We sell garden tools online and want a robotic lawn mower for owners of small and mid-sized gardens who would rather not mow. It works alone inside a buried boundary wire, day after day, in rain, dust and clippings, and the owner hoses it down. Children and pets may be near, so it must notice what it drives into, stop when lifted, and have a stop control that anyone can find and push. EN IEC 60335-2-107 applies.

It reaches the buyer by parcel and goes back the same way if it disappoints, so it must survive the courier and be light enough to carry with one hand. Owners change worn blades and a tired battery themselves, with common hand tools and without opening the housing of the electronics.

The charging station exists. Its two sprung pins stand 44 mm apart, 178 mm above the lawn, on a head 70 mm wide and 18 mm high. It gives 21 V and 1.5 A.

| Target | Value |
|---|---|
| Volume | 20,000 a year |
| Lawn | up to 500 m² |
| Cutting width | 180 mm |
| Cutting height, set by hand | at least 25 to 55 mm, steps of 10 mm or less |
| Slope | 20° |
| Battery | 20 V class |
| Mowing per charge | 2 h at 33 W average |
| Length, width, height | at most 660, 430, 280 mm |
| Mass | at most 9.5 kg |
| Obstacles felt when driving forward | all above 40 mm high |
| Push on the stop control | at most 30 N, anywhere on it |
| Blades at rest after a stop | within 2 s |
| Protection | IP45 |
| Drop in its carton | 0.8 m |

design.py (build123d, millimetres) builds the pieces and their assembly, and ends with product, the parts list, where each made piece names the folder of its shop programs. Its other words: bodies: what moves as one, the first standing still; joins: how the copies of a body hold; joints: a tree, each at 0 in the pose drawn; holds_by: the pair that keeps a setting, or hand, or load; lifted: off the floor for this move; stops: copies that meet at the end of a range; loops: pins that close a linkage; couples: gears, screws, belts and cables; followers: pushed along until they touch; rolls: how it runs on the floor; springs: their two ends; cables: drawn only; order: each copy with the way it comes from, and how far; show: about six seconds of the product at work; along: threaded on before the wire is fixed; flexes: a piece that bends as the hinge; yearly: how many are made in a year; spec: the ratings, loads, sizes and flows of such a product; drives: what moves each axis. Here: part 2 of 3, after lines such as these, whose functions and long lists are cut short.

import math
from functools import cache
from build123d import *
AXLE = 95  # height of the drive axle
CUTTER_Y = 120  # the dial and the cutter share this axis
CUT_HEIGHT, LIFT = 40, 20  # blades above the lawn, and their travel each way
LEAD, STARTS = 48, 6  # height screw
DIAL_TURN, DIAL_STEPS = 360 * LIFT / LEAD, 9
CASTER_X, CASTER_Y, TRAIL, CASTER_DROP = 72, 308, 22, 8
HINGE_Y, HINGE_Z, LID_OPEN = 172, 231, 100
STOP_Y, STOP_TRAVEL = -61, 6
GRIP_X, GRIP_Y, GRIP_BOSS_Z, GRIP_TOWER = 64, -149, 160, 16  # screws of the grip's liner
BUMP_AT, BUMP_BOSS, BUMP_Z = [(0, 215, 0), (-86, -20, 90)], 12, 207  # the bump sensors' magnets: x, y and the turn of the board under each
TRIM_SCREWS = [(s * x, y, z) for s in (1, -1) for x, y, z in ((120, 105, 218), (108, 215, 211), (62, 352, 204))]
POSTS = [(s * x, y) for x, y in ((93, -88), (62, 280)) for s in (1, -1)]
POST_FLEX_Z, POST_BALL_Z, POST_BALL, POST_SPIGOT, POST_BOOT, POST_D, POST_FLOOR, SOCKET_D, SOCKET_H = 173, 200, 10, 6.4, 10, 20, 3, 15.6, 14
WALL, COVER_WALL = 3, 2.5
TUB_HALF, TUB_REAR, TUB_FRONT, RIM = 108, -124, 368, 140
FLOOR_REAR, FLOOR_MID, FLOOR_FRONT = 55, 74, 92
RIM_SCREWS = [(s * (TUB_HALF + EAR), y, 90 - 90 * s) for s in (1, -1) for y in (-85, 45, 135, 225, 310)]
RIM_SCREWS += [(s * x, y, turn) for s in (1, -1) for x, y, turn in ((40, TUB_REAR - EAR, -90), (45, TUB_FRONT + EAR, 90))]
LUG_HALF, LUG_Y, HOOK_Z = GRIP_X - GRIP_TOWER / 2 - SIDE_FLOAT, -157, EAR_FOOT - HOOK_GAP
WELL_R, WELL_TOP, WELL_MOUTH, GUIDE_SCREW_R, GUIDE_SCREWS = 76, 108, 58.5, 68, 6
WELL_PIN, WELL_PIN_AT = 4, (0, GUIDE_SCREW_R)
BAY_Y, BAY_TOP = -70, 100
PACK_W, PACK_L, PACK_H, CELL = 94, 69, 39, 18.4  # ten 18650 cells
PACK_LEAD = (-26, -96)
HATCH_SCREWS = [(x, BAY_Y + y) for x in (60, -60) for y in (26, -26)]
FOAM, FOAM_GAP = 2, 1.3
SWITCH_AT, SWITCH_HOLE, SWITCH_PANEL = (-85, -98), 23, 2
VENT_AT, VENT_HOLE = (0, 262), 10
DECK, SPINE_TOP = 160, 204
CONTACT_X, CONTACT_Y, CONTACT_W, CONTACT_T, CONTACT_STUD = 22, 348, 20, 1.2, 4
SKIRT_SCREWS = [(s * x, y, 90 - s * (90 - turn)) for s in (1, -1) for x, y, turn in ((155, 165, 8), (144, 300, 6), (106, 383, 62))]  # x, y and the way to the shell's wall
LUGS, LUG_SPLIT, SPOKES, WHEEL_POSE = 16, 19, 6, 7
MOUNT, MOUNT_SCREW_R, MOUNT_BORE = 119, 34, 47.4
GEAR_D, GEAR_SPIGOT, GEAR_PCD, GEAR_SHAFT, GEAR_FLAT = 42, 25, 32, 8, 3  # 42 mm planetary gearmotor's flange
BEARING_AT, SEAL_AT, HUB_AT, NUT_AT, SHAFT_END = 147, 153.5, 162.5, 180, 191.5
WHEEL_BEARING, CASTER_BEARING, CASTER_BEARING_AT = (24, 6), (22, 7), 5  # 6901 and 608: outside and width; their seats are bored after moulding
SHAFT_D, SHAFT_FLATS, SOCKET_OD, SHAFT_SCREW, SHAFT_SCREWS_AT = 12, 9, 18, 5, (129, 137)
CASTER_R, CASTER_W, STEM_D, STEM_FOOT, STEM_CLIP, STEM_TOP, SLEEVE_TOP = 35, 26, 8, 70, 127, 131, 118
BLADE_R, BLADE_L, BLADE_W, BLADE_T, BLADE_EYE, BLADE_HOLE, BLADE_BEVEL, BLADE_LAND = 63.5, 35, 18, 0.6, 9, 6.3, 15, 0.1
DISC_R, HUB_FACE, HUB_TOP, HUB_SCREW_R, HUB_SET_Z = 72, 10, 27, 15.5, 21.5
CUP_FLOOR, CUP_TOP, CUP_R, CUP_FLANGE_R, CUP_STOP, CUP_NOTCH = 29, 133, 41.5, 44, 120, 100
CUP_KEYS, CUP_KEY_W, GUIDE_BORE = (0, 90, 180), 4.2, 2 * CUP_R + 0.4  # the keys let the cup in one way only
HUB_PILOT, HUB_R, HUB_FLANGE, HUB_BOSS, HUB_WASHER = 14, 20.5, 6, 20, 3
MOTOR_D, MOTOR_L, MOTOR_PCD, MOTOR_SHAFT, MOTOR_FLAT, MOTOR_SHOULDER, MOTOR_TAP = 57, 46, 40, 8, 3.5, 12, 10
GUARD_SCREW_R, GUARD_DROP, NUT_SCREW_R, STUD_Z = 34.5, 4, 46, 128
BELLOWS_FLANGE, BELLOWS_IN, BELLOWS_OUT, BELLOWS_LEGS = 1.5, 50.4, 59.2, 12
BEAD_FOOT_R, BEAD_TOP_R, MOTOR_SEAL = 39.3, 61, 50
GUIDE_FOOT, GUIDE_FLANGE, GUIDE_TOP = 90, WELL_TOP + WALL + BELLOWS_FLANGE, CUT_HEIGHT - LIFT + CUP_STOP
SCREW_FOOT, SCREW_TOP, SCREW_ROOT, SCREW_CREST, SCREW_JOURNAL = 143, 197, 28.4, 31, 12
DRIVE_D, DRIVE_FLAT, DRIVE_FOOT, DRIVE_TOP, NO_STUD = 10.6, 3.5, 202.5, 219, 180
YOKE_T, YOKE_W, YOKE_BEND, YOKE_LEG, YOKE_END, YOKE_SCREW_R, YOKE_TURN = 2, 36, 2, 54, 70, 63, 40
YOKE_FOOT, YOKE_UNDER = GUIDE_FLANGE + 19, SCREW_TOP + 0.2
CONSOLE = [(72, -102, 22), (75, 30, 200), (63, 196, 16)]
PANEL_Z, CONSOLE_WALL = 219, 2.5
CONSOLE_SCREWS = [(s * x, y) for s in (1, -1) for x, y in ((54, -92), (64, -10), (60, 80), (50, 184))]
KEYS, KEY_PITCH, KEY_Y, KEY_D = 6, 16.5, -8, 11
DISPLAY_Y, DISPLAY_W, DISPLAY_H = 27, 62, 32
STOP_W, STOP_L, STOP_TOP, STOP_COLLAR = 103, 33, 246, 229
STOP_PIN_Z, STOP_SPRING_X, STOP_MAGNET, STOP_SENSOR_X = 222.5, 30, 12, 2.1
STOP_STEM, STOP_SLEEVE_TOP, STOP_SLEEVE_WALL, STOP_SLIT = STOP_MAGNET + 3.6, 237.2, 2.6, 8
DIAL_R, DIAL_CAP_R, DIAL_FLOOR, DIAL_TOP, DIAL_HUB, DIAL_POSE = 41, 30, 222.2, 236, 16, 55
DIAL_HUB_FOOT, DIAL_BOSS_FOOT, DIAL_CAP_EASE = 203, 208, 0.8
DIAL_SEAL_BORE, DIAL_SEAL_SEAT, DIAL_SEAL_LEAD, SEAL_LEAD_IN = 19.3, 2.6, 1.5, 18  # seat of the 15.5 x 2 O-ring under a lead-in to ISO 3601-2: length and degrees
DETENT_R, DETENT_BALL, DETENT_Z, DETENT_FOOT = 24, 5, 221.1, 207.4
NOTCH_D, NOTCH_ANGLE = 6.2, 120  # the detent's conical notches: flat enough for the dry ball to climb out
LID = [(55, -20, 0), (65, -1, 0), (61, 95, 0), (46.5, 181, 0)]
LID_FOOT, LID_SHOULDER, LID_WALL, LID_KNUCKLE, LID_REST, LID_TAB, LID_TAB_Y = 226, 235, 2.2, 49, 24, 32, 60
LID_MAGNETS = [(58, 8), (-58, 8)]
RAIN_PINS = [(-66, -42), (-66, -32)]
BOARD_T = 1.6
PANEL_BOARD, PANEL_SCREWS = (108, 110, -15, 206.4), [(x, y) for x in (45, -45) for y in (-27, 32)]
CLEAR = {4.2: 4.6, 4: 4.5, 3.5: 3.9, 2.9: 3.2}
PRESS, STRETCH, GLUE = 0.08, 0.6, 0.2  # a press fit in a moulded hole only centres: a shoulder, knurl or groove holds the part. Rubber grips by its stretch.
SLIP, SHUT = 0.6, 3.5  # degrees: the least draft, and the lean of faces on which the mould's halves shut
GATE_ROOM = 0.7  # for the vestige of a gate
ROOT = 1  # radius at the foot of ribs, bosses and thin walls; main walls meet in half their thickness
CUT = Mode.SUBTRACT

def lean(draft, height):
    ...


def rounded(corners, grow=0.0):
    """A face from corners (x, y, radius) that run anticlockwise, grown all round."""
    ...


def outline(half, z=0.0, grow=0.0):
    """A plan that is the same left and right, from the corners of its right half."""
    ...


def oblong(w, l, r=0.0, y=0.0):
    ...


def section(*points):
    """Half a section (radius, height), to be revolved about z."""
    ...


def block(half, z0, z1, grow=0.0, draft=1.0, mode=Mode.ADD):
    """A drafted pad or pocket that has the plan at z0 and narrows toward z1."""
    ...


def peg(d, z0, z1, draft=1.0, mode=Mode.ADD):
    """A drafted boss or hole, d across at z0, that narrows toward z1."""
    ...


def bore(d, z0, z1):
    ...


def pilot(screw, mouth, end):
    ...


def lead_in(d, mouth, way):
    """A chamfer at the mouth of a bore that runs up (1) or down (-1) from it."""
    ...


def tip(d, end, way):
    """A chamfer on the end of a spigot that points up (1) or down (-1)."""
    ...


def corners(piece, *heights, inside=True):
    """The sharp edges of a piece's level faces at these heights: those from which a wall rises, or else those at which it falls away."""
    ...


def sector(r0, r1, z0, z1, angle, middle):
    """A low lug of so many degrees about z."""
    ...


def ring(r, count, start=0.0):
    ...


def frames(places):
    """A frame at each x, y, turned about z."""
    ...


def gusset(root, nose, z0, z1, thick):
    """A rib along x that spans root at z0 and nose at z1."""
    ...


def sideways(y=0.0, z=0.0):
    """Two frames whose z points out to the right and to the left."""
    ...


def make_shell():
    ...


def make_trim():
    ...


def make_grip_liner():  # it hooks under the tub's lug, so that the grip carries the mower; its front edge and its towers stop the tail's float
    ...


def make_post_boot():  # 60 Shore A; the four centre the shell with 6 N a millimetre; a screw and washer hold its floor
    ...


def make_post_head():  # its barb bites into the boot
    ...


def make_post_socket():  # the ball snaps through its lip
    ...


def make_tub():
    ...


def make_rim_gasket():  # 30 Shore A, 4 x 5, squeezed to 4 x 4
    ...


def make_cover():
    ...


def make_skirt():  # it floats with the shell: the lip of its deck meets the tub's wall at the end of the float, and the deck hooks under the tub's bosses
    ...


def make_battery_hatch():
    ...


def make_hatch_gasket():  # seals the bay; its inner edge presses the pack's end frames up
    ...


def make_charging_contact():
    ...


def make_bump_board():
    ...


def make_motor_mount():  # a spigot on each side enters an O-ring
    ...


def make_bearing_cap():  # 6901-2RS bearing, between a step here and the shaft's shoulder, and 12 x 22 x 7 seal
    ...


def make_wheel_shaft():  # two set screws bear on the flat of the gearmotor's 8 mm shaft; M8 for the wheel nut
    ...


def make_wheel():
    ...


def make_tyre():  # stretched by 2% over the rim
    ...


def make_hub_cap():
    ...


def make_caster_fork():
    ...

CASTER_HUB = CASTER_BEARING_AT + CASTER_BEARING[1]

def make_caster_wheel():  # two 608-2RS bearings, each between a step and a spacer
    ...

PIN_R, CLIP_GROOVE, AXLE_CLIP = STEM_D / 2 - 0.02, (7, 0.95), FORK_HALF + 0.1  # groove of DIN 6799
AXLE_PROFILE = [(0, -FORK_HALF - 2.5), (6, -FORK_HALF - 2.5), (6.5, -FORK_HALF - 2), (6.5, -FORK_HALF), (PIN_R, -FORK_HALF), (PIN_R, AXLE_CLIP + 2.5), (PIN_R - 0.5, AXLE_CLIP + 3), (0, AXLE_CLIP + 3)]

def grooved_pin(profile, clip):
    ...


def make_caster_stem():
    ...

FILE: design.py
def make_caster_axle():
    return grooved_pin(AXLE_PROFILE, AXLE_CLIP)


def make_stem_cap():  # stretched over the stem's sleeve, it seals it; the lift sensor reads the magnet through it
    foot, top = SLEEVE_TOP - 10, STEM_TOP + 6
    with BuildPart() as cap:
        d = 17 - 2 * lean(SLIP, foot - FLOOR_FRONT - 1) - STRETCH
        peg(d + 4, foot, top, SLIP)
        peg(d, foot, top - 2, SLIP, CUT)
        lead_in(d, foot, 1)
    return cap.part


# ---------------------------------------------------------------- cutter

def make_blade():  # 35 x 18 x 0.6, sharp on both long edges
    run = (BLADE_T - BLADE_LAND) / lean(BLADE_BEVEL, 1)
    with BuildPart() as blade:
        with BuildSketch(Plane.YZ.offset(-BLADE_EYE)):
            w = BLADE_W / 2
            Polygon((-w, 0), (w, 0), (w, BLADE_LAND), (w - run, BLADE_T), (run - w, BLADE_T), (-w, BLADE_LAND), align=None)
        extrude(amount=BLADE_L)
        bore(BLADE_HOLE, 0, BLADE_T)
    return blade.part


BLADE_SCREW_HEAD = [(0, -2.9), (4.4, -2.9), (5.2, -2.1), (5.2, -0.1), (3, -0.1), (3, 1)]
BLADE_SCREW_THREAD, BLADE_SCREW_KEY, M4_BLANK, M4_RELIEF = (2.1, 8), (3, 2), 3.55, 3.1


def make_blade_screw():  # M4; its shoulder lands on the brass insert and leaves the blade free
    (start, tip), (flats, deep) = BLADE_SCREW_THREAD, BLADE_SCREW_KEY
    with BuildPart() as screw:
        revolve(section(*BLADE_SCREW_HEAD, (M4_RELIEF / 2, 1), (M4_RELIEF / 2, start), (2, start), (2, tip - 0.2), (1.8, tip), (0, tip)), Axis.Z)
        with BuildSketch(Plane.XY.offset(BLADE_SCREW_HEAD[0][1])):
            RegularPolygon(flats / 2, 6, major_radius=False)
        extrude(amount=deep, mode=CUT)
    return screw.part


def make_blade_disc():
    with BuildPart() as disc:
        revolve(section((0, HUB_FACE - WALL), (24, HUB_FACE - WALL), (40, 1), (DISC_R, 1), (DISC_R - 0.1, 4), (40.6, 4), (24.6, HUB_FACE), (0, HUB_FACE)), Axis.Z)
        with Locations(*ring(BLADE_R, 3)):
            peg(10.4, 3, 8)
            bore(5, 1, 8)
        with Locations(*ring(48, 3)):
            block(oblong(22, 2), 3.5, 7.5)
        bore(HUB_PILOT + 0.1, 0, HUB_FACE)
        lead_in(HUB_PILOT + 0.1, HUB_FACE, -1)
        with Locations(*ring(HUB_SCREW_R, 3, 60)):
            bore(CLEAR[4], 0, HUB_FACE)
    return disc.part


def make_blade_hub():
    foot, back, r = HUB_FACE - WALL, HUB_FACE + HUB_FLANGE, MOTOR_SHAFT / 2
    with BuildPart() as hub:
        revolve(section((r, foot), (HUB_PILOT / 2, foot), (HUB_PILOT / 2, HUB_FACE), (HUB_R, HUB_FACE), (HUB_R, back), (HUB_BOSS / 2, back), (HUB_BOSS / 2, HUB_TOP), (r, HUB_TOP)), Axis.Z)
        rims = hub.edges().filter_by(GeomType.CIRCLE).group_by(Axis.Z)
        chamfer(rims[0] + rims[-1], 0.4)
        with Locations(*ring(HUB_SCREW_R, 3, 60)):
            bore(4, HUB_FACE, back)
        with Locations(Pos(0, 0, HUB_SET_Z) * Rot(0, 90, 0)):
            bore(4, 1, HUB_BOSS)
    return hub.part


GUARD_TOP = CUP_FLOOR - BELLOWS_FLANGE
GUARD_ROUND = 1.5  # in the inside corners of the dish


def guard_form():
    with BuildPart() as form:
        revolve(Plane.XZ * rounded([(0, -GUARD_DROP, 0), (98.3, -GUARD_DROP, 0), (98, 1.5, 0), (92, 12.5, 0), (61, 12.5, GUARD_ROUND), (48, GUARD_TOP, 0), (0, GUARD_TOP, 0)]), Axis.Z)
    return form.part


def make_blade_guard():  # its rim reaches below the blades at every height; it is glass-filled, to keep the bellows' bead squeezed between its screws
    top = GUARD_TOP
    with BuildPart() as guard:
        add(guard_form())
        revolve(Plane.XZ * rounded([(0, -GUARD_DROP, 0), (95.8, -GUARD_DROP, 0), (95.5, 1, 0), (90.5, 10, GUARD_ROUND), (60, 10, 0), (47, top - 2.5, GUARD_ROUND), (26, top - 2.5, 0), (26, top, 0),
                                    (0, top, 0)]), Axis.Z, mode=CUT)
        with Locations(*ring(97, 36)[4:15]):  # in front it is a comb, which lets the grass in standing
            block(oblong(8, 11), -GUARD_DROP, 1, draft=5, mode=CUT)
        with Locations(*ring(GUARD_SCREW_R, 3, 90)):  # collars that land on the cup and set the bellows' squeeze
            peg(6.6, top, CUP_FLOOR, 8)
            bore(CLEAR[3.5], top - 2.5, CUP_FLOOR)
    return guard.part


CUP_KEY_PLACES = [Rot(0, 0, turn) * Pos(CUP_R, 0) for turn in CUP_KEYS]
CUP_KEY = oblong(2 * (CUP_FLANGE_R - CUP_R) - 0.6, CUP_KEY_W)


def cup_notch():  # for the motor's cable
    with BuildPart() as notch:
        block(oblong(9.6, 10, y=-CUP_R), CUP_NOTCH, CUP_TOP, draft=-SHUT)
    return notch.part


def make_motor_cup():  # where it runs in the guide, its outside and its keys are parallel; like the height screw, it is of a grade that does not swell in the damp
    floor, head = CUP_FLOOR + WALL, lean(SLIP, CUP_TOP - CUP_STOP)
    with BuildPart() as cup:
        peg(2 * CUP_R, CUP_FLOOR, CUP_STOP, 0)
        peg(2 * (CUP_R + head), CUP_TOP, CUP_STOP, SLIP)
        peg(2 * CUP_FLANGE_R, CUP_TOP, CUP_TOP - WALL)
        fillet(corners(cup, CUP_TOP - WALL), WALL / 2)
        with Locations(*CUP_KEY_PLACES):
            block(CUP_KEY, CUP_FLOOR, CUP_STOP, draft=0)
            block(CUP_KEY, CUP_TOP, CUP_STOP, grow=head, draft=SLIP)
        with Locations(*ring(NUT_SCREW_R, 3, 10)):  # these land on the guide at the lowest cut
            peg(7.4, CUP_TOP, CUP_STOP)
            with Locations((-4, 0)):
                block(oblong(4, 2.2), CUP_TOP, CUP_STOP)
            pilot(3.5, CUP_TOP, CUP_STOP)
        peg(2 * CUP_R - 4.8, CUP_TOP, floor, SLIP, CUT)
        fillet(corners(cup, floor), WALL / 2)
        with Locations(*CUP_KEY_PLACES):  # ribs that let the motor in only with its outlet at the notch
            gusset((-8.6, -1), (-8, -1), floor, floor + MOTOR_L - 6, 2.2)
        with Locations(*ring(GUARD_SCREW_R, 3, 90)):
            peg(7.4, floor, floor + 9.5)
            with Locations((3, 0)):
                block(oblong(4, 5.6), floor, floor + 9.5)
            pilot(3.5, CUP_FLOOR, floor + 7.5)
        bore(25.2, CUP_FLOOR, floor)
        lead_in(25.2, floor, -1)
        add(tube(MOTOR_SEAL - 0.8, MOTOR_SEAL + 3.2, floor - 1.15, floor), mode=CUT)  # O-ring round the motor's screws
        with Locations(*ring(MOTOR_PCD / 2, 4, 45)):
            bore(CLEAR[4], CUP_FLOOR, floor)
        add(cup_notch(), mode=CUT)
    return cup.part


def guide_slots():  # keyways, and a notch for the motor's cable
    with BuildPart() as slots:
        with Locations(*CUP_KEY_PLACES):
            block(CUP_KEY, GUIDE_TOP, GUIDE_FOOT, grow=0.2 + lean(SLIP, GUIDE_TOP - GUIDE_FOOT), draft=SLIP)
        block(oblong(13, 12, y=-CUP_R - 1), GUIDE_TOP, GUIDE_FLANGE + 5, draft=2)
    return slots.part


def make_cup_guide():  # its bore is made parallel after moulding
    z = GUIDE_FLANGE
    with BuildPart() as guide:
        for end in (GUIDE_FOOT, GUIDE_TOP):
            peg(GUIDE_BORE + 6, z, end, SLIP)
        peg(2 * GUIDE_SCREW_R + 13, z, z + WALL)
        fillet(corners(guide, z, z + WALL), WALL / 2)
        revolve(section((BEAD_TOP_R - 1.2, z + 1), (BEAD_TOP_R + 1.2, z + 1), (BEAD_TOP_R + 1, z + 12), (BEAD_TOP_R - 1, z + 12)), Axis.Z)  # a rib over the bellows' bead
        fillet(corners(guide, z + WALL), ROOT)
        with Locations(*CUP_KEY_PLACES), Locations((2.4, 0)):
            for end in (GUIDE_FOOT, GUIDE_TOP):
                block(oblong(6.6, 10.4), z, end, draft=SLIP)
        with Locations(*ring(GUIDE_SCREW_R, GUIDE_SCREWS)):
            with Locations((-16, 0)):
                block(oblong(18, 2), z + 1, z + 12)
            bore(CLEAR[4.2], z, z + WALL)
        with Locations(*ring(YOKE_SCREW_R, 2, YOKE_TURN)):
            peg(9, z + 1, YOKE_FOOT, SLIP)
            pilot(4.2, YOKE_FOOT, z + WALL)
        with Locations(WELL_PIN_AT):
            bore(WELL_PIN + 0.2, z, z + WALL)
        bore(GUIDE_BORE, GUIDE_FOOT, GUIDE_TOP)
        lead_in(GUIDE_BORE, GUIDE_TOP, -1)
        add(guide_slots(), mode=CUT)
    return guide.part


BELLOWS_FOOT, BELLOWS_TOP, BELLOWS_SHEET = CUT_HEIGHT + GUARD_TOP, WELL_TOP + WALL, BELLOWS_FLANGE - 0.2


def bellows_folds(inset, valley, crest):
    """The corners of one face of the folds: radius, height and rounding."""
    step = (BELLOWS_TOP - BELLOWS_FOOT - BELLOWS_SHEET) / BELLOWS_LEGS
    return [((BELLOWS_OUT if k % 2 else BELLOWS_IN) - inset, BELLOWS_FOOT + BELLOWS_SHEET + k * step, crest if k % 2 else valley) for k in range(BELLOWS_LEGS + 1)]


def make_bellows():  # 45 Shore A; 88 long when flat, 62 at the lowest cut; the bead on each flange is squeezed from 1.9 to 1.5
    with BuildPart() as bellows:
        outside, inside, rim, top = bellows_folds(0, 0.4, 1.3), bellows_folds(2.4, 1.3, 0.4), GUIDE_SCREW_R - 4.6, BELLOWS_TOP + BELLOWS_SHEET
        revolve(Plane.XZ * rounded([(27, BELLOWS_FOOT, 0), (BELLOWS_IN, BELLOWS_FOOT, 0), *outside, (rim, BELLOWS_TOP, 0), (rim, top, 0), (inside[0][0], top, 0), *inside[::-1], (27, inside[0][1], 0)]), Axis.Z)
        for r, z in ((BEAD_FOOT_R, inside[0][1]), (BEAD_TOP_R, top)):
            revolve(section((r - 0.9, z), (r + 0.9, z), (r + 0.4, z + 0.6), (r - 0.4, z + 0.6)), Axis.Z)
        with Locations(*ring(GUARD_SCREW_R, 3, 90)):
            bore(7.2, BELLOWS_FOOT, BELLOWS_FOOT + BELLOWS_SHEET)
        with Locations(WELL_PIN_AT):  # this ear, over the tub's pin, lines those holes up with the cup's
            block([(6, -6, 0), (5, 5, 4)], BELLOWS_TOP, top, draft=0)
            bore(WELL_PIN + 0.1, BELLOWS_TOP, top)
    return bellows.part


def make_height_nut():  # five studs run in the screw's grooves; the sixth groove is blocked, so the screw starts in one place only
    r, top, foot = SCREW_CREST + 0.3, CUP_TOP + WALL, STUD_Z - 5
    with BuildPart() as nut:
        with Locations(*ring(NUT_SCREW_R, 3, 10)), Locations(Rot(0, 0, -90)):
            block([(8, -8, 0), (4, 4.5, 3.6)], CUP_TOP, top)
            bore(CLEAR[3.5], CUP_TOP, top)
        revolve(section((r, STUD_Z), (r + 0.1, foot), (r + 2.4, foot), (r + 2.6, CUP_TOP), (CUP_FLANGE_R, CUP_TOP), (CUP_FLANGE_R - 0.1, top), (r + 0.15, top)), Axis.Z)
        fillet(corners(nut, CUP_TOP), WALL / 2)
        with Locations(*[turn * Pos(0, 0, STUD_Z) * Rot(0, 90, 0) for turn in ring(0, STARTS, NO_STUD)[1:]]):
            peg(7, r + 0.7, SCREW_ROOT + 0.4, 30)
    return nut.part


def thread_section():
    """The screw seen from its end: each start has a crest, a root and two flanks of 30 degrees."""
    degrees, edges = 360 / LEAD, []
    crest, flank = 0.8 * degrees, lean(30, SCREW_CREST - SCREW_ROOT) * degrees
    corners = [(SCREW_CREST, -crest), (SCREW_CREST, crest), (SCREW_ROOT, crest + flank), (SCREW_ROOT, 360 / STARTS - crest - flank), (SCREW_CREST, 360 / STARTS - crest)]
    for k in range(STARTS):
        for (r0, a0), (r1, a1) in zip(corners, corners[1:]):
            points = [Vector(r, 0).rotate(Axis.Z, a + 360 * k / STARTS) for r, a in ((r0, a0), ((r0 + r1) / 2, (a0 + a1) / 2), (r1, a1))]
            edges.append(Edge.make_three_point_arc(*points))
    return Face(Wire(edges))


def dial_drive(top, play):
    """The round stem with one flat by which the dial turns the height screw."""
    with BuildPart() as drive:
        with BuildSketch(Plane.XY.offset(DRIVE_FOOT)):
            Circle(DRIVE_D / 2 + play)
            with Locations((DRIVE_FLAT + play + 5, 0)):
                Rectangle(10, 20, mode=CUT)
        extrude(amount=top - DRIVE_FOOT, taper=SLIP)
    return drive.part


def make_height_screw():
    plate, length = SCREW_TOP - WALL, LEAD + 3
    phase = 360 * (SCREW_FOOT - CUT_HEIGHT - STUD_Z) / LEAD + 180 / STARTS
    with BuildPart() as screw:
        add(Solid.extrude_linear_with_rotation(Pos(0, 0, SCREW_FOOT) * Rot(0, 0, phase) * thread_section(), (0, 0, SCREW_FOOT), (0, 0, length), 360 * length / LEAD))
        peg(2 * SCREW_ROOT - 0.4, SCREW_FOOT + length, SCREW_TOP)
        peg(2 * SCREW_ROOT - 3.4, SCREW_FOOT, plate, SLIP, CUT)
        pip = SCREW_FOOT + 3.5
        with Locations(Rot(0, 0, NO_STUD + 360 * (pip - CUT_HEIGHT - STUD_Z) / LEAD) * Pos(0, 0, pip) * Rot(0, 90, 0)):
            peg(6, SCREW_ROOT - 0.5, SCREW_CREST - 0.3, 30)
        peg(SCREW_JOURNAL, SCREW_TOP, DRIVE_FOOT, 0)
        tip(SCREW_JOURNAL, DRIVE_FOOT, 1)
        add(dial_drive(DRIVE_TOP, 0), rotation=(0, 0, DIAL_POSE))
        chamfer(screw.edges().group_by(Axis.Z)[-1], 0.8)
        peg(4, plate, DRIVE_TOP - 2.5, SLIP, CUT)
    return screw.part


def make_height_yoke():  # the height screw hangs in it, so the cover lifts off and leaves the cutter in place
    t, r, top = YOKE_T, YOKE_BEND, YOKE_UNDER + YOKE_T
    half = [(YOKE_LEG, YOKE_UNDER, r), (YOKE_LEG, YOKE_FOOT, r + t), (YOKE_END, YOKE_FOOT, 0), (YOKE_END, YOKE_FOOT + t, 0), (YOKE_LEG + t, YOKE_FOOT + t, r), (YOKE_LEG + t, top, r + t)]
    with BuildPart() as yoke:
        extrude(Plane.YZ * outline(half), YOKE_W / 2, both=True)
        bore(SCREW_JOURNAL + 0.4, YOKE_UNDER, top)
        with Locations(*ring(YOKE_SCREW_R, 2, 90)):
            bore(CLEAR[4.2], YOKE_FOOT, YOKE_FOOT + t)
    return yoke.part


# ---------------------------------------------------------------- console

CONSOLE_FOOT, STOP_FLOOR = SPINE_TOP + FOAM_GAP, PANEL_Z - STOP_TRAVEL
STOP, STOP_WELL = oblong(STOP_W, STOP_L, 6), oblong(STOP_W + 0.4, STOP_L + 0.4, 6)  # pressed at one end, the bar tips without binding
STOP_SLEEVE = oblong(STOP_STEM + 4, STOP_STEM + 0.3, 7)  # close on the bar's stem fore and aft, and wide enough for it to tip sideways
STOP_GUTTER = 0.5  # round the floor on which the bar lands: it takes the well's round corner, and leads to the drain
DIAL_STOP = 20  # degrees that the dial's lug takes


@cache
def console_form(wall=0.0):
    with BuildPart() as console:
        block(CONSOLE, CONSOLE_FOOT, PANEL_Z - wall, grow=-wall, draft=1.5)
        if wall:
            with Locations((LID_REST - 1.3, HINGE_Y), (1.3 - LID_REST, HINGE_Y)):  # ribs under the ends of the ridge
                block(oblong(2, 46), PANEL_Z - wall, CONSOLE_FOOT + 1, draft=SLIP, mode=CUT)
            fillet(corners(console, PANEL_Z - wall, inside=False), ROOT)
        with Locations((0, STOP_Y)):  # the stop bar's pedestal
            block(oblong(STOP_W + 26, STOP_L + 26, 14), PANEL_Z - 3, STOP_COLLAR - wall, grow=-1.25 * wall, draft=36)
            floor = STOP_FLOOR - (wall or STOP_GUTTER)
            with BuildPart(mode=CUT) as well:
                with Locations((0, STOP_Y)):
                    block(STOP_WELL, STOP_COLLAR + 1, floor, grow=0.4 + wall, draft=SLIP)
                fillet(corners(well, floor, inside=False), ROOT + wall / 2)
            if wall:  # webs that close the stop pins' holes off from the inside
                block(oblong(STOP_W + 26, 6.6, y=0.5), STOP_COLLAR + 1, STOP_PIN_Z - 3.5, draft=SLIP, mode=CUT)
            with BuildPart(mode=CUT) as drain:  # rain runs out of the well to both sides
                with Locations((0, STOP_Y)):
                    block(oblong(200, 3, y=7), STOP_COLLAR + 1, floor, grow=wall, draft=SLIP)
                fillet(corners(drain, floor, inside=False).filter_by(lambda edge: edge.length > 100), ROOT + wall / 2)
            if not wall:
                block(STOP_WELL, floor, STOP_FLOOR, grow=-ROOT, draft=45)
        block(oblong(2 * LID_REST, 9, 1.5 + wall, HINGE_Y + 14.8), PANEL_Z - 4, LID_SHOULDER - wall, grow=-wall, draft=SLIP)  # the open lid leans on this ridge
        if wall:
            fillet(corners(console, LID_SHOULDER - wall, inside=False), ROOT)
            fillet([edge for edge in console.edges() if edge.length > STOP_W / 2 and (edge @ 0.5).Z > STOP_PIN_Z and (edge @ 0.5).Y < KEY_Y], ROOT / 2)  # where the well hangs from the pedestal
    return console.part


def make_console():
    under = PANEL_Z - CONSOLE_WALL
    with BuildPart() as console:
        add(console_form())
        add(console_form(CONSOLE_WALL), mode=CUT)
        with BuildPart():  # rim under the lid
            block(LID, PANEL_Z, LID_FOOT, grow=0.2)
            block(LID, LID_FOOT, PANEL_Z, grow=-LID_WALL, mode=CUT)
            with Locations((0, -30), (0, 185)):
                block(oblong(200, 62), LID_FOOT, PANEL_Z, mode=CUT)
        with Locations((30, HINGE_Y - 8.5), (-30, HINGE_Y - 8.5)):  # the open lid's heel meets these, which spares its pins
            block(oblong(26, 4), PANEL_Z, LID_FOOT - 1, draft=SLIP)
        fillet([edge for edge in corners(console, PANEL_Z) if (edge @ 0.5).Y > KEY_Y], ROOT)
        with Locations(*LID_MAGNETS):
            peg(7, PANEL_Z, LID_FOOT - 0.3)
            bore(4 + GLUE, LID_FOOT - 2.3, LID_FOOT)
            peg(3.2, LID_FOOT - 2.3, PANEL_Z, mode=CUT)
        with Locations((LID_KNUCKLE + 2.4, HINGE_Y), (-LID_KNUCKLE - 2.4, HINGE_Y)):
            block(oblong(4.2, 10, 1), PANEL_Z, HINGE_Z + 4, draft=SLIP)
        with Locations(*sideways(HINGE_Y, HINGE_Z)):
            bore(3 - PRESS, LID_KNUCKLE - 1, LID_KNUCKLE + 6)
        with Locations(*sideways(STOP_Y, STOP_PIN_Z)):
            bore(3 - PRESS, STOP_W / 2, STOP_W / 2 + 14)
        with Locations((STOP_SPRING_X, STOP_Y), (-STOP_SPRING_X, STOP_Y)):
            peg(6.2, STOP_FLOOR, STOP_FLOOR + 5)
            peg(3, STOP_FLOOR + 5, STOP_FLOOR, mode=CUT)
        with Locations((0, STOP_Y)):  # this sleeve guides the stop bar's stem, so that a push on its edge or at a slant can't jam it; a slit drains it
            block(STOP_SLEEVE, STOP_FLOOR, STOP_SLEEVE_TOP, grow=STOP_SLEEVE_WALL - lean(SLIP, STOP_SLEEVE_TOP - STOP_FLOOR), draft=SLIP)
            block(STOP_SLEEVE, STOP_SLEEVE_TOP, STOP_FLOOR, draft=SLIP, mode=CUT)
            block(STOP_SLEEVE, STOP_SLEEVE_TOP, STOP_SLEEVE_TOP - 0.6, grow=0.4, draft=45, mode=CUT)
            fillet([edge for edge in corners(console, STOP_FLOOR) if abs((edge @ 0.5).X) < STOP_STEM], 0.7)
            with Locations((STOP_STEM - 4, 0)):
                block(oblong(8, STOP_SLIT), STOP_FLOOR, STOP_SLEEVE_TOP, draft=-SLIP, mode=CUT)
        with Locations((0, KEY_Y)), GridLocations(KEY_PITCH, 0, KEYS, 1):
            bore(KEY_D + 0.6, under, PANEL_Z)
        block(oblong(DISPLAY_W, DISPLAY_H, 2, DISPLAY_Y), PANEL_Z, under, mode=CUT)
        block(oblong(DISPLAY_W + 10, DISPLAY_H + 10, 4, DISPLAY_Y), PANEL_Z, PANEL_Z - 0.5, grow=0.2, mode=CUT)
        with Locations(*CONSOLE_SCREWS):
            peg(7.2, under, SPINE_TOP)
            pilot(3.5, SPINE_TOP, under)
        with Locations(*PANEL_SCREWS):
            peg(6.4, under, PANEL_BOARD[3] + BOARD_T)
            pilot(2.9, PANEL_BOARD[3] + BOARD_T, under + 0.5)
        with Locations(*RAIN_PINS):
            peg(6.4, under, under - 4)
            bore(3 + GLUE, under - 4, PANEL_Z)
        with Locations((0, CUTTER_Y)):
            peg(DIAL_HUB + 7.6, PANEL_Z, DIAL_FLOOR)  # the dial's bearing, with a seat for its O-ring
            peg(DIAL_HUB + 7.6, under, under - 1.5)
            peg(DIAL_HUB + 5.4, under, DIAL_BOSS_FOOT, SLIP)
            peg(DIAL_HUB + 0.3, DIAL_FLOOR, DIAL_BOSS_FOOT, SLIP, CUT)
            add(turned((DIAL_R + 1.4, PANEL_Z), (DIAL_R + 3.6, PANEL_Z), (DIAL_R + 3, PANEL_Z + 1.5), (DIAL_R + 1.6, PANEL_Z + 1.5)))  # collar round the dial
            bore(DIAL_SEAL_BORE, DIAL_FLOOR - DIAL_SEAL_LEAD - DIAL_SEAL_SEAT, DIAL_FLOOR)
            peg(DIAL_SEAL_BORE + 2 * lean(SEAL_LEAD_IN, DIAL_SEAL_LEAD), DIAL_FLOOR, DIAL_FLOOR - DIAL_SEAL_LEAD, SEAL_LEAD_IN, CUT)
            sector(13, 17, PANEL_Z, DIAL_FLOOR - 0.6, 360 - 2 * DIAL_TURN - DIAL_STOP, 90)
            with Locations((0, -DETENT_R)):
                peg(DETENT_BALL + 4.4, PANEL_Z, DIAL_FLOOR - 0.5)
                peg(DETENT_BALL + 4.4, under, DETENT_FOOT - 2)
                peg(DETENT_BALL + 0.35, DIAL_FLOOR, DETENT_FOOT, SLIP, CUT)
            with Locations(*[Rot(0, 0, DIAL_POSE + 180 + DIAL_TURN * (2 * k / (DIAL_STEPS - 1) - 1)) * Pos(DIAL_R + 6.5, 0) for k in range(DIAL_STEPS)]):  # a tick for each 5 mm of height
                block(oblong(4, 1.4), PANEL_Z, PANEL_Z - 0.4, mode=CUT)
        fillet([edge for edge in corners(console, under, PANEL_Z) if edge.is_closed and edge.radius < DIAL_HUB and abs(edge.arc_center.X) < 65], ROOT)
    return console.part


def make_console_gasket():
    with BuildPart() as gasket:
        extrude(outline(CONSOLE, 0, 1.2) - outline(CONSOLE, 0, -4), FOAM, dir=(0, 0, 1))
    return gasket.part


DISPLAY_WINDOW, WINDOW_T = oblong(DISPLAY_W + 10, DISPLAY_H + 10, 4), 0.5


def make_display_window():
    with BuildPart() as window:
        extrude(outline(DISPLAY_WINDOW), WINDOW_T, dir=(0, 0, 1))
    return window.part


KEYPAD_FOOT = PANEL_BOARD[3] + BOARD_T


def make_keypad():  # the rim of its mat is bonded under the console, which seals the keys; each plunger stands 0.4 over its switch
    top, plan = PANEL_Z - CONSOLE_WALL, oblong(KEYS * KEY_PITCH + 4, 18, 3)
    with BuildPart() as pad:
        block(plan, KEYPAD_FOOT, top)
        block(plan, KEYPAD_FOOT, top - 1, grow=-2, mode=CUT)
        with GridLocations(KEY_PITCH, 0, KEYS, 1):
            peg(KEY_D, top, PANEL_Z + 1.5, 3)
            peg(4, top - 1, KEYPAD_FOOT + 5.4, 3)
        chamfer(pad.edges().group_by(Axis.Z)[-1], 0.8)
    return pad.part


def make_stop_bar():
    shoulder, wall = STOP_TOP - 6, 2.4
    with BuildPart() as bar:
        for inset, mode in ((0, Mode.ADD), (wall, CUT)):
            z = shoulder - 0.4 * inset
            loft([outline(STOP, PANEL_Z, -inset), outline(STOP, z, -inset - 0.2), outline(oblong(STOP_W - 16, STOP_L - 10, 4), STOP_TOP - inset, -0.4 * inset)], ruled=True, mode=mode)
        with Locations((STOP_SPRING_X, 0), (-STOP_SPRING_X, 0)):
            peg(6.2, STOP_TOP - wall, STOP_TOP - wall - 5)
            peg(3, STOP_TOP - wall - 5, STOP_TOP - wall, mode=CUT)
        peg(STOP_STEM, STOP_TOP - wall, PANEL_Z + 0.5, SLIP)  # the stem holds the magnet in the middle, which sinks wherever the bar is pressed
        bore(STOP_MAGNET + GLUE, PANEL_Z, PANEL_Z + 3.5)
        peg(STOP_MAGNET - 0.8, PANEL_Z + 3.5, STOP_TOP - wall, SLIP, CUT)
        add(stop_slots(), mode=CUT)
    return bar.part


def stop_slots():  # the two pins run in these
    with BuildPart() as slots:
        with Locations(*sideways(z=STOP_PIN_Z + STOP_TRAVEL / 2 + 0.2)):
            block(oblong(STOP_TRAVEL + 3.4, 3.4, 1.6), STOP_W / 2 + 2, STOP_W / 2 - 4, draft=0)
    return slots.part


def make_dial():
    floor = DIAL_FLOOR + 2.8
    with BuildPart() as dial:
        revolve(section((0, DIAL_FLOOR), (DIAL_CAP_R + 2.3, DIAL_FLOOR), (DIAL_CAP_R + 2.6, DIAL_TOP - 2.5), (DIAL_R - 4, DIAL_TOP - 2.5), (DIAL_R - 3.6, PANEL_Z + 1), (DIAL_R, PANEL_Z + 1),
                        (DIAL_R - 0.4, DIAL_TOP - 1.5), (DIAL_R - 1.9, DIAL_TOP), (DIAL_CAP_R + 0.8, DIAL_TOP), (DIAL_CAP_R + 0.1, DIAL_TOP - 0.7), (DIAL_CAP_R, floor), (0, floor)), Axis.Z)
        fillet(corners(dial, floor, DIAL_TOP - 2.5), ROOT)
        with Locations(*ring(DIAL_R + 20.3, 8, 22.5)):  # finger flutes
            peg(44, DIAL_TOP, PANEL_Z, 1.5, CUT)
        with Locations((-DIAL_R + 6, 0)):  # pointer
            block(oblong(6, 1.4), DIAL_TOP, DIAL_TOP - 0.4, mode=CUT)
        peg(DIAL_HUB, DIAL_FLOOR, DIAL_HUB_FOOT, SLIP)  # hub with the socket that slips onto the height screw, lug and notches
        peg(DIAL_SEAL_BORE - 0.5, DIAL_FLOOR, DIAL_FLOOR - DIAL_SEAL_LEAD)  # keeps the O-ring under its seat's lead-in
        fillet(corners(dial, DIAL_FLOOR, DIAL_FLOOR - DIAL_SEAL_LEAD), 0.6)
        nose = (DIAL_HUB - 0.45) / 2 - lean(SEAL_LEAD_IN, DIAL_SEAL_LEAD)
        add(turned((nose, DIAL_HUB_FOOT), (nose + 1, DIAL_HUB_FOOT), (nose + 1, DIAL_HUB_FOOT + 1 / lean(SEAL_LEAD_IN, 1))), mode=CUT)  # leads the hub through the O-ring
        add(dial_drive(DIAL_FLOOR, 0.1), mode=CUT)
        peg(DRIVE_D + 2, DIAL_HUB_FOOT, DIAL_HUB_FOOT + 3, 45, CUT)
        sector(13, 17, PANEL_Z + 0.6, DIAL_FLOOR, DIAL_STOP, -90 - DIAL_POSE)
        with Locations(*[Rot(0, 0, -90 - DIAL_POSE + DIAL_TURN * (2 * k / (DIAL_STEPS - 1) - 1)) * Pos(DETENT_R, 0) for k in range(DIAL_STEPS)]):
            peg(NOTCH_D, DIAL_FLOOR, DIAL_FLOOR + 1.6, NOTCH_ANGLE / 2, CUT)
        with Locations(*ring(20, 2, 90)):
            bore(4 + GLUE, DIAL_FLOOR, floor)
    return dial.part


def make_dial_cap():  # two pegs turn the dial; a ring of adhesive tape holds it
    foot = DIAL_FLOOR + 2.8
    with BuildPart() as cap:
        peg(2 * DIAL_CAP_R - 0.3, foot, foot + 2.2)
        block(oblong(20, 4, y=DIAL_CAP_R + 2 - GATE_ROOM), foot, foot + 2.2, draft=-1, mode=CUT)  # a flat keeps the gate's vestige off the dial
        chamfer(corners(cap, foot, inside=False), DIAL_CAP_EASE)  # clears the round corner of the dial's floor
        block(oblong(2 * DIAL_CAP_R - 3, 13, 3), foot + 2, DIAL_TOP, draft=4)  # the grip
        chamfer(cap.edges().group_by(Axis.Z)[-1], 0.8)
        block(oblong(2 * DIAL_CAP_R - 7.2, 9, 2), foot, DIAL_TOP - 2, draft=4, mode=CUT)
        fillet(corners(cap, foot + 2.2, DIAL_TOP - 2), ROOT)
        with Locations(*ring(20, 2, 90)):
            peg(4, foot, foot - 2.7, 0)
    return cap.part


def blunted(body, radius):
    """A convex body with its long, sharp edges planed round, but for those of its foot."""
    cutters = []
    for edge in body.edges():
        a, b = (face.normal_at() for face in body.faces() if edge in face.edges())
        if edge.length > 20 and a.get_angle(b) > 45 and min(a.Z, b.Z) > -0.9:
            start, out = edge @ 0 - (edge % 0) * 20, (a + b).normalized()
            centre = start - (a + b) * radius / (1 + a.dot(b))
            arc = Edge.make_three_point_arc(*(centre + way * radius for way in (a, out, b)))
            back = Wire.make_polygon([arc @ 0, arc @ 0 + a, start + a + b, arc @ 1 + b, arc @ 1], close=False)
            cutters.append(Solid.extrude(Face(Wire([arc, *back.edges()])), (edge % 0) * (edge.length + 40)))
    for cutter in cutters:
        body = body.cut(cutter)
    return body


def facets(half, wall):
    """A faceted body over the points of its right half, or with a wall the room in it, whose corners are round."""
    body = ConvexPolyhedron([(s * x, y, z) for x, y, z in half for s in (1, -1)], mode=Mode.PRIVATE).solid()
    for face in body.faces() if wall else []:
        if face.normal_at().Z > -0.9:
            body = body.split(Plane(face).offset(-wall), Keep.BOTTOM)
    return blunted(body, wall / 2) if wall else body


LID_BODY = [*[(x, y, LID_FOOT) for x, y, _ in LID], (63.5, -0.5, LID_SHOULDER), (59.6, 95, LID_SHOULDER), (45.2, 180, LID_SHOULDER), (53.5, -18.5, 240), (25, 34, 247)]
LID_CROWN = [(38, 38, LID_FOOT + 1), (59.5, 92, LID_FOOT + 1), (45, 179.5, LID_FOOT + 1), (26, 60, 250), (50, 96, 246.8), (41, 173, 240)]

LID_WINDOW, LID_WINDOW_PLANE = [(46, 11.5, 2), (23.5, 50, 2)], Pos(0, *LID_BODY[-2][1:]) * Rot(math.degrees(math.atan2(LID_BODY[-1][2] - LID_BODY[-2][2], LID_BODY[-1][1] - LID_BODY[-2][1])), 0, 0)


@cache
def lid_form(wall=0.0):
    with BuildPart() as lid:
        add(facets(LID_BODY, wall))
        add(facets(LID_CROWN, wall))
        with BuildPart() as tab:  # thumb tab
            block(oblong(42, 11.5, 2 + wall, -14.5), LID_FOOT, 243 - wall, grow=-wall, draft=4)
            if wall:
                fillet(corners(tab, 243 - wall, inside=False), wall / 2)
    return lid.part


def make_lid():
    with BuildPart() as lid:
        add(lid_form())
        with Locations((63, LID_TAB_Y), (-63, LID_TAB_Y)):  # finger tabs
            block(oblong(10, LID_TAB, 2), LID_SHOULDER - 3.5, LID_SHOULDER - 1.3, draft=3)
        with Locations(*sideways(HINGE_Y, HINGE_Z)):
            peg(7.6, LID_KNUCKLE - 3, LID_KNUCKLE)
            bore(3.2, LID_KNUCKLE - 6, LID_KNUCKLE)
        add(lid_form(LID_WALL), mode=CUT)
        with Locations(LID_WINDOW_PLANE):  # sunk pane over the display
            block(LID_WINDOW, 0.3, -0.5, draft=30, mode=CUT)
        with BuildPart():
            with Locations(*LID_MAGNETS):
                peg(7, LID_SHOULDER + 5, LID_FOOT, SLIP)
                bore(4 + GLUE, LID_FOOT, LID_FOOT + 2)
                peg(3.2, LID_FOOT + 2, LID_SHOULDER - 2, mode=CUT)
            add(lid_form(1), mode=Mode.INTERSECT)
    return lid.part


def coil(outer, wire, length):
    with BuildPart() as spring:
        peg(outer, 0, length, 0)
        bore(outer - 2 * wire, 0, length)
    return spring.part


STOP_SPRING, DETENT_SPRING = (8, 0.7, STOP_TOP - 2.4 - STOP_FLOOR), (4.8, 0.7, 12)  # outside, wire, fitted length


def make_stop_spring():
    return coil(*STOP_SPRING)


def make_detent_spring():
    return coil(*DETENT_SPRING)


# ---------------------------------------------------------------- bought parts

def turned(*points):
    with BuildPart() as part:
        revolve(section(*points), Axis.Z)
    return part.part


def tube(inner, outer, z0, z1):
    return turned((inner / 2, z0), (outer / 2, z0), (outer / 2, z1), (inner / 2, z1))


def tapping_screw(d, length):
    r, high = 0.95 * d, 0.83 * d
    with BuildPart() as screw:
        revolve(section((0, -length), (0.1 * d, -length), (d / 2, 0.8 * d - length), (d / 2, 0), (r, 0), (r, 0.55 * high), (0.65 * r, high), (0, high)), Axis.Z)
        with Locations((0, 0, high)), PolarLocations(0, 2, angular_range=180):
            Box(d, 0.22 * d, high, mode=CUT)
    return screw.part


def button_screw(length):  # ISO 7380 M4
    with BuildPart() as screw:
        revolve(section((0, -length), (1.55, -length), (2, 0.5 - length), (2, 0), (3.8, 0), (3.8, 0.4), (3.1, 1.4), (1.7, 2.2), (0, 2.2)), Axis.Z)
        with BuildSketch(Plane.XY.offset(2.2)):
            RegularPolygon(1.25, 6, major_radius=False)
        extrude(amount=-1.3, mode=CUT)
    return screw.part


def set_screw(d, length):  # ISO 4026
    with BuildPart() as screw:
        revolve(section((0, -length), (0.38 * d, -length), (d / 2, 0.12 * d - length), (d / 2, 0), (0, 0)), Axis.Z)
        with BuildSketch():
            RegularPolygon(d / 4, 6, major_radius=False)
        extrude(amount=-d / 2, mode=CUT)
    return screw.part


def hexagon_nut(d, flats, high, collar=0.0):
    with BuildPart() as nut:
        with BuildSketch():
            RegularPolygon(flats / 2, 6, major_radius=False)
        extrude(amount=high)
        if collar:
            peg(flats - 0.8, high, high + collar, 20)
        bore(d, 0, high + collar)
    return nut.part


def dowel(length):
    return turned((0, 0), (1.2, 0), (1.5, 0.3), (1.5, length - 0.3), (1.2, length), (0, length))


def o_ring(inner, cord):
    return Torus((inner + cord) / 2, cord / 2)


def push_on_washer(shaft, outer):  # its toothed cone bites the shaft; the teeth are left out
    r = shaft / 2 - 0.02
    return turned((r, 1.5), (r + 2.5, 0), (outer / 2, 0), (outer / 2, 0.4), (r + 2.6, 0.4), (r, 1.95))


def make_e_clip():  # DIN 6799 for a groove of 7
    with BuildPart() as clip:
        add(tube(7, 14, 0, 0.9))
        with Locations((5, 0)):
            Box(10, 6, 2, mode=CUT)
    return clip.part


GEARMOTOR_END = -106


def make_gearmotor():  # three-stage gearbox, 555 motor, Hall encoder under its cap
    r = GEAR_D / 2
    with BuildPart() as motor:
        revolve(section((0, -8), (GEAR_SHAFT / 2 + 0.1, -8), (GEAR_SHAFT / 2 + 0.1, 2.5), (GEAR_SPIGOT / 2, 2.5), (GEAR_SPIGOT / 2, 0), (r - 0.4, 0), (r, -0.4), (r, -9), (r - 0.4, -9.3), (r, -9.6), (r, -44),
                        (19, -44), (19, -93), (18, -94), (17, -94), (17, GEARMOTOR_END + 1), (16, GEARMOTOR_END), (0, GEARMOTOR_END)), Axis.Z)
        with Locations(*ring(GEAR_PCD / 2, 4, 45)):
            bore(4, -8, 0)
        with Locations((-16, 0, GEARMOTOR_END + 6)):
            Box(6, 15, 7)  # six-way socket
    return motor.part


def make_gearmotor_shaft():
    with BuildPart() as shaft:
        revolve(section((0, -8), (GEAR_SHAFT / 2, -8), (GEAR_SHAFT / 2, 21.6), (GEAR_SHAFT / 2 - 0.4, 22), (0, 22)), Axis.Z)
        with Locations((GEAR_FLAT + 2, 0, 14)):
            Box(4, 10, 16, mode=CUT)
    return shaft.part


def make_cutter_motor():  # its face lies on z = 0 and its shaft points down
    r = MOTOR_D / 2
    with BuildPart() as motor:
        revolve(section((0, 30), (MOTOR_SHOULDER / 2 + 0.1, 30), (MOTOR_SHOULDER / 2 + 0.1, -2), (12.5, -2), (12.5, 0), (r - 0.5, 0), (r, 0.5), (r, 10), (r - 0.6, 10), (r - 0.6, MOTOR_L - 14), (r, MOTOR_L - 14), (r, MOTOR_L - 1.5),
                        (r - 1.5, MOTOR_L), (0, MOTOR_L)), Axis.Z)
        with Locations(*ring(MOTOR_PCD / 2, 4, 45)):
            bore(4, 0, 7)
        with Locations((0, -r - 3.5, MOTOR_L - 8)):
            Box(12, 11, 10)  # cable outlet
    return motor.part


CUTTER_SHAFT_END = HUB_FACE - 2 - CUP_FLOOR - WALL


def make_cutter_shaft():  # a screw in its end draws the hub up against its shoulder; the set screw on its flat carries the torque
    end, shoulder, r = CUTTER_SHAFT_END, HUB_TOP - CUP_FLOOR - WALL, MOTOR_SHAFT / 2
    with BuildPart() as shaft:
        revolve(section((0, end), (r - 0.4, end), (r, end + 0.4), (r, shoulder), (MOTOR_SHOULDER / 2, shoulder), (MOTOR_SHOULDER / 2, 30), (0, 30)), Axis.Z)
        bore(4, end, end + MOTOR_TAP)
        with Locations((MOTOR_FLAT + 1, 0, end + 9)):
            Box(2, 10, 18, mode=CUT)
    return shaft.part


def make_battery_pack():  # ten cells between two end frames, with the protection board and the plug on top
    with BuildPart() as pack:
        with Locations(Pos(0, 0, CELL + 0.4) * Rot(90, 0, 0)), GridLocations(CELL + 0.2, CELL + 0.2, 5, 2):
            Cylinder(CELL / 2, PACK_L - 2)
        for y in (6 - PACK_L / 2, PACK_L / 2 - 6):
            block(oblong(PACK_W, 12, 2.5, y), 0, PACK_H, draft=0)
        block(oblong(PACK_W - 14, PACK_L - 4), PACK_H - 1.6, PACK_H, draft=0)
        with Locations((PACK_LEAD[0], PACK_LEAD[1] - BAY_Y)):
            block(oblong(13, 13), PACK_H, PACK_H + 4, draft=0)
            block(oblong(9.8, 9.8), PACK_H, PACK_H + 4, draft=0, mode=CUT)
            block(oblong(12, 12), PACK_H + 4, PACK_H + 2.8, draft=45, mode=CUT)
    return pack.part


def make_battery_socket():  # its flange lies under z = 0, and it floats 0.6 each way in its cut-out
    with BuildPart() as socket:
        block(oblong(9.6, 9.6), -5.5, 13, draft=0)
        block(oblong(17, 14), -1.5, 0, draft=0)
        block(oblong(12, 10), 0, WALL - 0.5, draft=0)
        for s in (1, -1):
            extrude(section(*[(s * x, z) for x, z in ((4.8, 12), (6, 12), (7.3, WALL), (6.4, WALL), (5.3, 10), (4.8, 10))]), 2, both=True)
    return socket.part


def make_main_switch():  # its bezel lies on z = 0
    with BuildPart() as switch:
        r = SWITCH_HOLE / 2
        revolve(section((0, -17), (r - 2.5, -17), (r - 2.5, -9), (r - 0.6, -9), (r + 0.4, -SWITCH_PANEL - 0.8), (r + 0.4, -SWITCH_PANEL), (r - 0.05, -SWITCH_PANEL), (r - 0.05, 0), (13, 0), (13, 2.2),
                        (9.6, 3), (8.5, 6), (0, 6.5)), Axis.Z)
        add(tube(2 * r - 5, 2 * r - 2.4, -9, -0.5), mode=CUT)
        with Locations((3.5, 0, -21), (-3.5, 0, -21)):
            Box(0.8, 6.3, 8)
    return switch.part


def make_ring_terminal():
    with BuildPart() as terminal:
        peg(8, 0, 0.8, 0)
        with Locations((0, -6, 0.4)):
            Box(4, 8, 0.8)
        with Locations(Pos(0, -12, -1.2) * Rot(90, 0, 0)):
            Cylinder(2, 7)
        bore(4.3, 0, 0.8)
    return terminal.part


def make_display():
    with BuildPart() as display:
        block(oblong(DISPLAY_W + 6, DISPLAY_H + 5), 0, -2.2, draft=0)
        block(oblong(DISPLAY_W + 2, DISPLAY_H + 2), -2.2, -4.6, draft=0)  # backlight
    return display.part


# ---------------------------------------------------------------- assembly

UP, DOWN, FLIP = [0, 0, 1], [0, 0, -1], Rot(180, 0, 0)
SIDES = ((1, "right", 1), (2, "left", -1))
DRIVES = sideways(z=AXLE)
WHEELS = [side * Rot(0, 0, s * WHEEL_POSE) for side, s in zip(DRIVES, (1, -1))]
CASTERS = [Pos(s * CASTER_X, CASTER_Y) for s in (1, -1)]
CASTER_AXLES = [caster * sideways(-TRAIL, CASTER_R)[0] for caster in CASTERS]
TOWER, CUTTER = Pos(0, CUTTER_Y), Pos(0, CUTTER_Y, CUT_HEIGHT)
BLADES = [CUTTER * place for place in ring(BLADE_R, 3)]
DIAL = TOWER * Rot(0, 0, DIAL_POSE)
YOKE = TOWER * Rot(0, 0, YOKE_TURN - 90)
BUMPS = frames(BUMP_AT)
DETENT = (0, CUTTER_Y - DETENT_R)
CONTACTS = [Pos(s * CONTACT_X, CONTACT_Y, DECK) for s in (1, -1)]
STOP_SPRINGS = [(s * STOP_SPRING_X, STOP_Y) for s in (1, -1)]


def on_board(size):
    return Pos(0, size[2], size[3])


def copies(place, part, places):
    return [place * other * part for other in places]


if __name__ == "__main__":
    large, medium, small = tapping_screw(4.2, 16), tapping_screw(3.5, 13), tapping_screw(2.9, 9.5)
    m4, shaft_screw, clip, magnet, small_magnet = button_screw(8), set_screw(SHAFT_SCREW, 6), make_e_clip(), tube(0, 6, 0, 3), tube(0, 4, 0, 2)
    wheel, tyre, hub_cap, shaft, mount, cap = make_wheel(), make_tyre(), make_hub_cap(), make_wheel_shaft(), make_motor_mount(), make_bearing_cap()
    gearmotor, gear_shaft, mount_ring = make_gearmotor(), make_gearmotor_shaft(), o_ring(47, 2)
    inner, outer, small_inner, small_outer = (
        tube(SHAFT_D, 15.8, 0, WHEEL_BEARING[1]), tube(16.3, WHEEL_BEARING[0], 0, WHEEL_BEARING[1]), tube(STEM_D, 12.5, 0, CASTER_BEARING[1]), tube(13, CASTER_BEARING[0], 0, CASTER_BEARING[1]))
    seal = turned((6, 2), (7.6, 0.4), (8, 4.8), (9.6, 4.8), (9.6, 0), (11, 0.4), (11, 6.6), (10.6, 7), (6, 7), (6.6, 5.4))
    wheel_washer, wheel_nut = tube(8.4, 16, 0, 1.6), hexagon_nut(8, 13, 6.8, 2.4)
    fork, caster_wheel, stem, axle, stem_cap, spacer = make_caster_fork(), make_caster_wheel(), make_caster_stem(), make_caster_axle(), make_stem_cap(), tube(8.2, 12, 0, 4)
    bush = turned((4.03, -9), (4.6, -9), (5, -8.2), (5, 0), (7.5, 0), (7.5, 1), (4.03, 1))
    blade, blade_screw, insert = make_blade(), make_blade_screw(), tube(4, 5, -6, 0)
    boot, post_washer, head, socket, stop_spring = make_post_boot(), tube(4.3, 9, 0, 0.8), make_post_head(), make_post_socket(), make_stop_spring()
    contact, contact_nut, terminal_nut, terminal = make_charging_contact(), hexagon_nut(4, 7, 3.2), hexagon_nut(4, 7, 3.2, 1.8), make_ring_terminal()
    bump_board, bump_magnet = make_bump_board(), tube(0, 8, 0, 3)
    stud = turned((0, 0), (2, 0), (2, 14.5), (1.55, 15), (0, 15))
    short_pin, rain_pin, long_pin, contact_ring = dowel(8), dowel(12), dowel(14), o_ring(3.5, 1.5)
    vent = turned((0, 5), (7, 4.5), (7.5, 0), (4.95, 0), (4.95, -COVER_WALL), (5.35, -COVER_WALL), (4.6, -6.5), (4, -6.5), (4, 2), (0, 2))
    assembly = Compound(children=[
        Location() * make_tub(),  # Tub-1
        Location() * make_rim_gasket(),  # Rim gasket-1
        Location() * make_cover(),  # Cover-1
        *[Pos(x, y, RIM + COVER_WALL) * large for x, y, _ in RIM_SCREWS],  # Cover screw
        Location() * make_skirt(),  # Skirt-1
        *[Pos(x, y, HOOK_Z - COVER_WALL) * FLIP * large for x, y, _ in SKIRT_SCREWS],  # Skirt screw
        Location() * make_grip_liner(),  # Grip liner-1
        *[Pos(x, GRIP_Y, GRIP_BOSS_Z - COVER_WALL) * FLIP * large for x in (GRIP_X, -GRIP_X)],  # Grip screw
        Location() * make_shell(),  # Shell-1
        Location() * make_trim(),  # Trim-1
        *[Pos(x, y, z - 2.5) * FLIP * medium for x, y, z in TRIM_SCREWS],  # Trim screw
        *[place * Pos(0, 0, BUMP_Z) * bump_magnet for place in BUMPS],  # Bump magnet
        *[Pos(x, y, DECK) * boot for x, y in POSTS],  # Post boot
        *[Pos(x, y, DECK + POST_FLOOR) * post_washer for x, y in POSTS],  # Post washer
        *[Pos(x, y, DECK + POST_FLOOR + 0.8) * medium for x, y in POSTS],  # Post screw
        *[Pos(x, y, POST_BALL_Z) * head for x, y in POSTS],  # Post head
        *[Pos(x, y, POST_BALL_Z) * socket for x, y in POSTS],  # Post socket
        *[side * Pos(0, 0, MOUNT) * gearmotor for side in DRIVES],  # Gearmotor
        *[side * Pos(0, 0, MOUNT) * gear_shaft for side in WHEELS],  # Gearmotor shaft
        *[side * mount for side in DRIVES],  # Motor mount
        *[side * Pos(0, 0, MOUNT + WALL) * place * m4 for side in DRIVES for place in ring(GEAR_PCD / 2, 4, 45)],  # Gearmotor screw
        *[side * Pos(0, 0, z) * mount_ring for side in DRIVES for z in (MOUNT - 0.78, MOUNT + WALL + 0.78)],  # Mount O-ring
        *[side * cap for side in DRIVES],  # Bearing cap
        *[side * Pos(0, 0, MOUNT + 2 * WALL) * place * large for side in DRIVES for place in ring(MOUNT_SCREW_R, 4, 45)],  # Mount screw
        *[side * Pos(0, 0, BEARING_AT) * outer for side in DRIVES],  # Wheel bearing outer ring
        *[side * Pos(0, 0, BEARING_AT) * inner for side in DRIVES],  # Wheel bearing inner ring
        *[side * Pos(0, 0, SEAL_AT) * seal for side in DRIVES],  # Shaft seal
        *[side * shaft for side in WHEELS],  # Wheel shaft
        *[side * Pos(GEAR_FLAT + 6, 0, z) * Rot(0, 90, 0) * shaft_screw for side in WHEELS for z in SHAFT_SCREWS_AT],  # Shaft set screw
        *[side * wheel for side in WHEELS],  # Wheel
        *[side * tyre for side in WHEELS],  # Tyre
        *[side * Pos(0, 0, NUT_AT) * wheel_washer for side in WHEELS],  # Wheel washer
        *[side * Pos(0, 0, NUT_AT + 1.6) * wheel_nut for side in WHEELS],  # Wheel nut
        *[side * hub_cap for side in WHEELS],  # Hub cap
        *[caster * place * bush for caster in CASTERS for place in (Pos(0, 0, FLOOR_FRONT) * FLIP, Pos(0, 0, SLEEVE_TOP))],  # Stem bush
        *[caster * fork for caster in CASTERS],  # Caster fork
        *[caster * stem for caster in CASTERS],  # Caster stem
        *[caster * Pos(0, 0, STEM_CLIP) * clip for caster in CASTERS],  # Stem clip
        *[caster * Pos(0, 0, STEM_TOP) * magnet for caster in CASTERS],  # Stem magnet
        *[caster * stem_cap for caster in CASTERS],  # Stem cap
        *[place * caster_wheel for place in CASTER_AXLES],  # Caster wheel
        *[place * Pos(0, 0, z) * small_outer for place in CASTER_AXLES for z in (CASTER_BEARING_AT, -CASTER_HUB)],  # Caster bearing outer ring
        *[place * Pos(0, 0, z) * small_inner for place in CASTER_AXLES for z in (CASTER_BEARING_AT, -CASTER_HUB)],  # Caster bearing inner ring
        *[place * Pos(0, 0, z) * spacer for place in CASTER_AXLES for z in (CASTER_HUB, -CASTER_HUB - 4)],  # Caster spacer
        *[place * axle for place in CASTER_AXLES],  # Caster axle
        *[place * Pos(0, 0, AXLE_CLIP) * clip for place in CASTER_AXLES],  # Axle clip
        TOWER * make_bellows(),  # Bellows-1
        TOWER * make_cup_guide(),  # Cup guide-1
        *copies(TOWER * Pos(0, 0, GUIDE_FLANGE + WALL), large, ring(GUIDE_SCREW_R, GUIDE_SCREWS)),  # Guide screw
        CUTTER * make_motor_cup(),  # Motor cup-1
        CUTTER * Pos(0, 0, CUP_FLOOR + WALL - 0.58) * o_ring(MOTOR_SEAL, 1.5),  # Motor O-ring-1
        CUTTER * Pos(0, 0, CUP_FLOOR + WALL) * make_cutter_motor(),  # Cutter motor-1
        CUTTER * Pos(0, 0, CUP_FLOOR + WALL) * make_cutter_shaft(),  # Cutter shaft-1
        *copies(CUTTER * Pos(0, 0, CUP_FLOOR) * FLIP, m4, ring(MOTOR_PCD / 2, 4, 45)),  # Cutter motor screw
        CUTTER * make_height_nut(),  # Height nut-1
        *copies(CUTTER * Pos(0, 0, CUP_TOP + WALL), medium, ring(NUT_SCREW_R, 3, 10)),  # Nut screw
        TOWER * make_height_screw(),  # Height screw-1
        YOKE * make_height_yoke(),  # Height yoke-1
        *copies(YOKE * Pos(0, 0, YOKE_FOOT + YOKE_T), large, ring(YOKE_SCREW_R, 2, 90)),  # Yoke screw
        TOWER * Pos(0, 0, YOKE_UNDER + YOKE_T) * push_on_washer(SCREW_JOURNAL, 25),  # Yoke clip-1
        CUTTER * make_blade_guard(),  # Blade guard-1
        *copies(CUTTER * Pos(0, 0, GUARD_TOP - 2.5) * FLIP, medium, ring(GUARD_SCREW_R, 3, -90)),  # Guard screw
        CUTTER * make_blade_hub(),  # Blade hub-1
        CUTTER * Pos(MOTOR_FLAT + 5, 0, HUB_SET_Z) * Rot(0, 90, 0) * set_screw(4, 5),  # Hub set screw-1
        CUTTER * Pos(0, 0, HUB_FACE - WALL - HUB_WASHER) * tube(4.3, 12, 0, HUB_WASHER),  # Hub washer-1
        CUTTER * Pos(0, 0, HUB_FACE - WALL - HUB_WASHER) * FLIP * button_screw(10),  # Hub screw-1
        CUTTER * make_blade_disc(),  # Blade disc-1
        *copies(CUTTER * Pos(0, 0, HUB_FACE - WALL) * FLIP, m4, ring(HUB_SCREW_R, 3, 60)),  # Disc screw
        *[place * Pos(0, 0, 7) * insert for place in BLADES],  # Blade insert
        *[place * blade for place in BLADES],  # Blade
        *[place * blade_screw for place in BLADES],  # Blade screw
        Pos(0, BAY_Y, FLOOR_REAR) * make_battery_pack(),  # Battery pack-1
        Pos(0, BAY_Y, FLOOR_REAR - (FOAM + FOAM_GAP) / 2) * make_hatch_gasket(),  # Hatch gasket-1
        Location() * make_battery_hatch(),  # Battery hatch-1
        *[Pos(x, y, FLOOR_REAR - FOAM_GAP - COVER_WALL) * FLIP * large for x, y in HATCH_SCREWS],  # Hatch screw
        Pos(*PACK_LEAD, BAY_TOP) * make_battery_socket(),  # Battery socket-1
        Pos(*SWITCH_AT, FLOOR_REAR) * FLIP * make_main_switch(),  # Main switch-1
        Pos(*VENT_AT, DECK) * vent,  # Vent-1
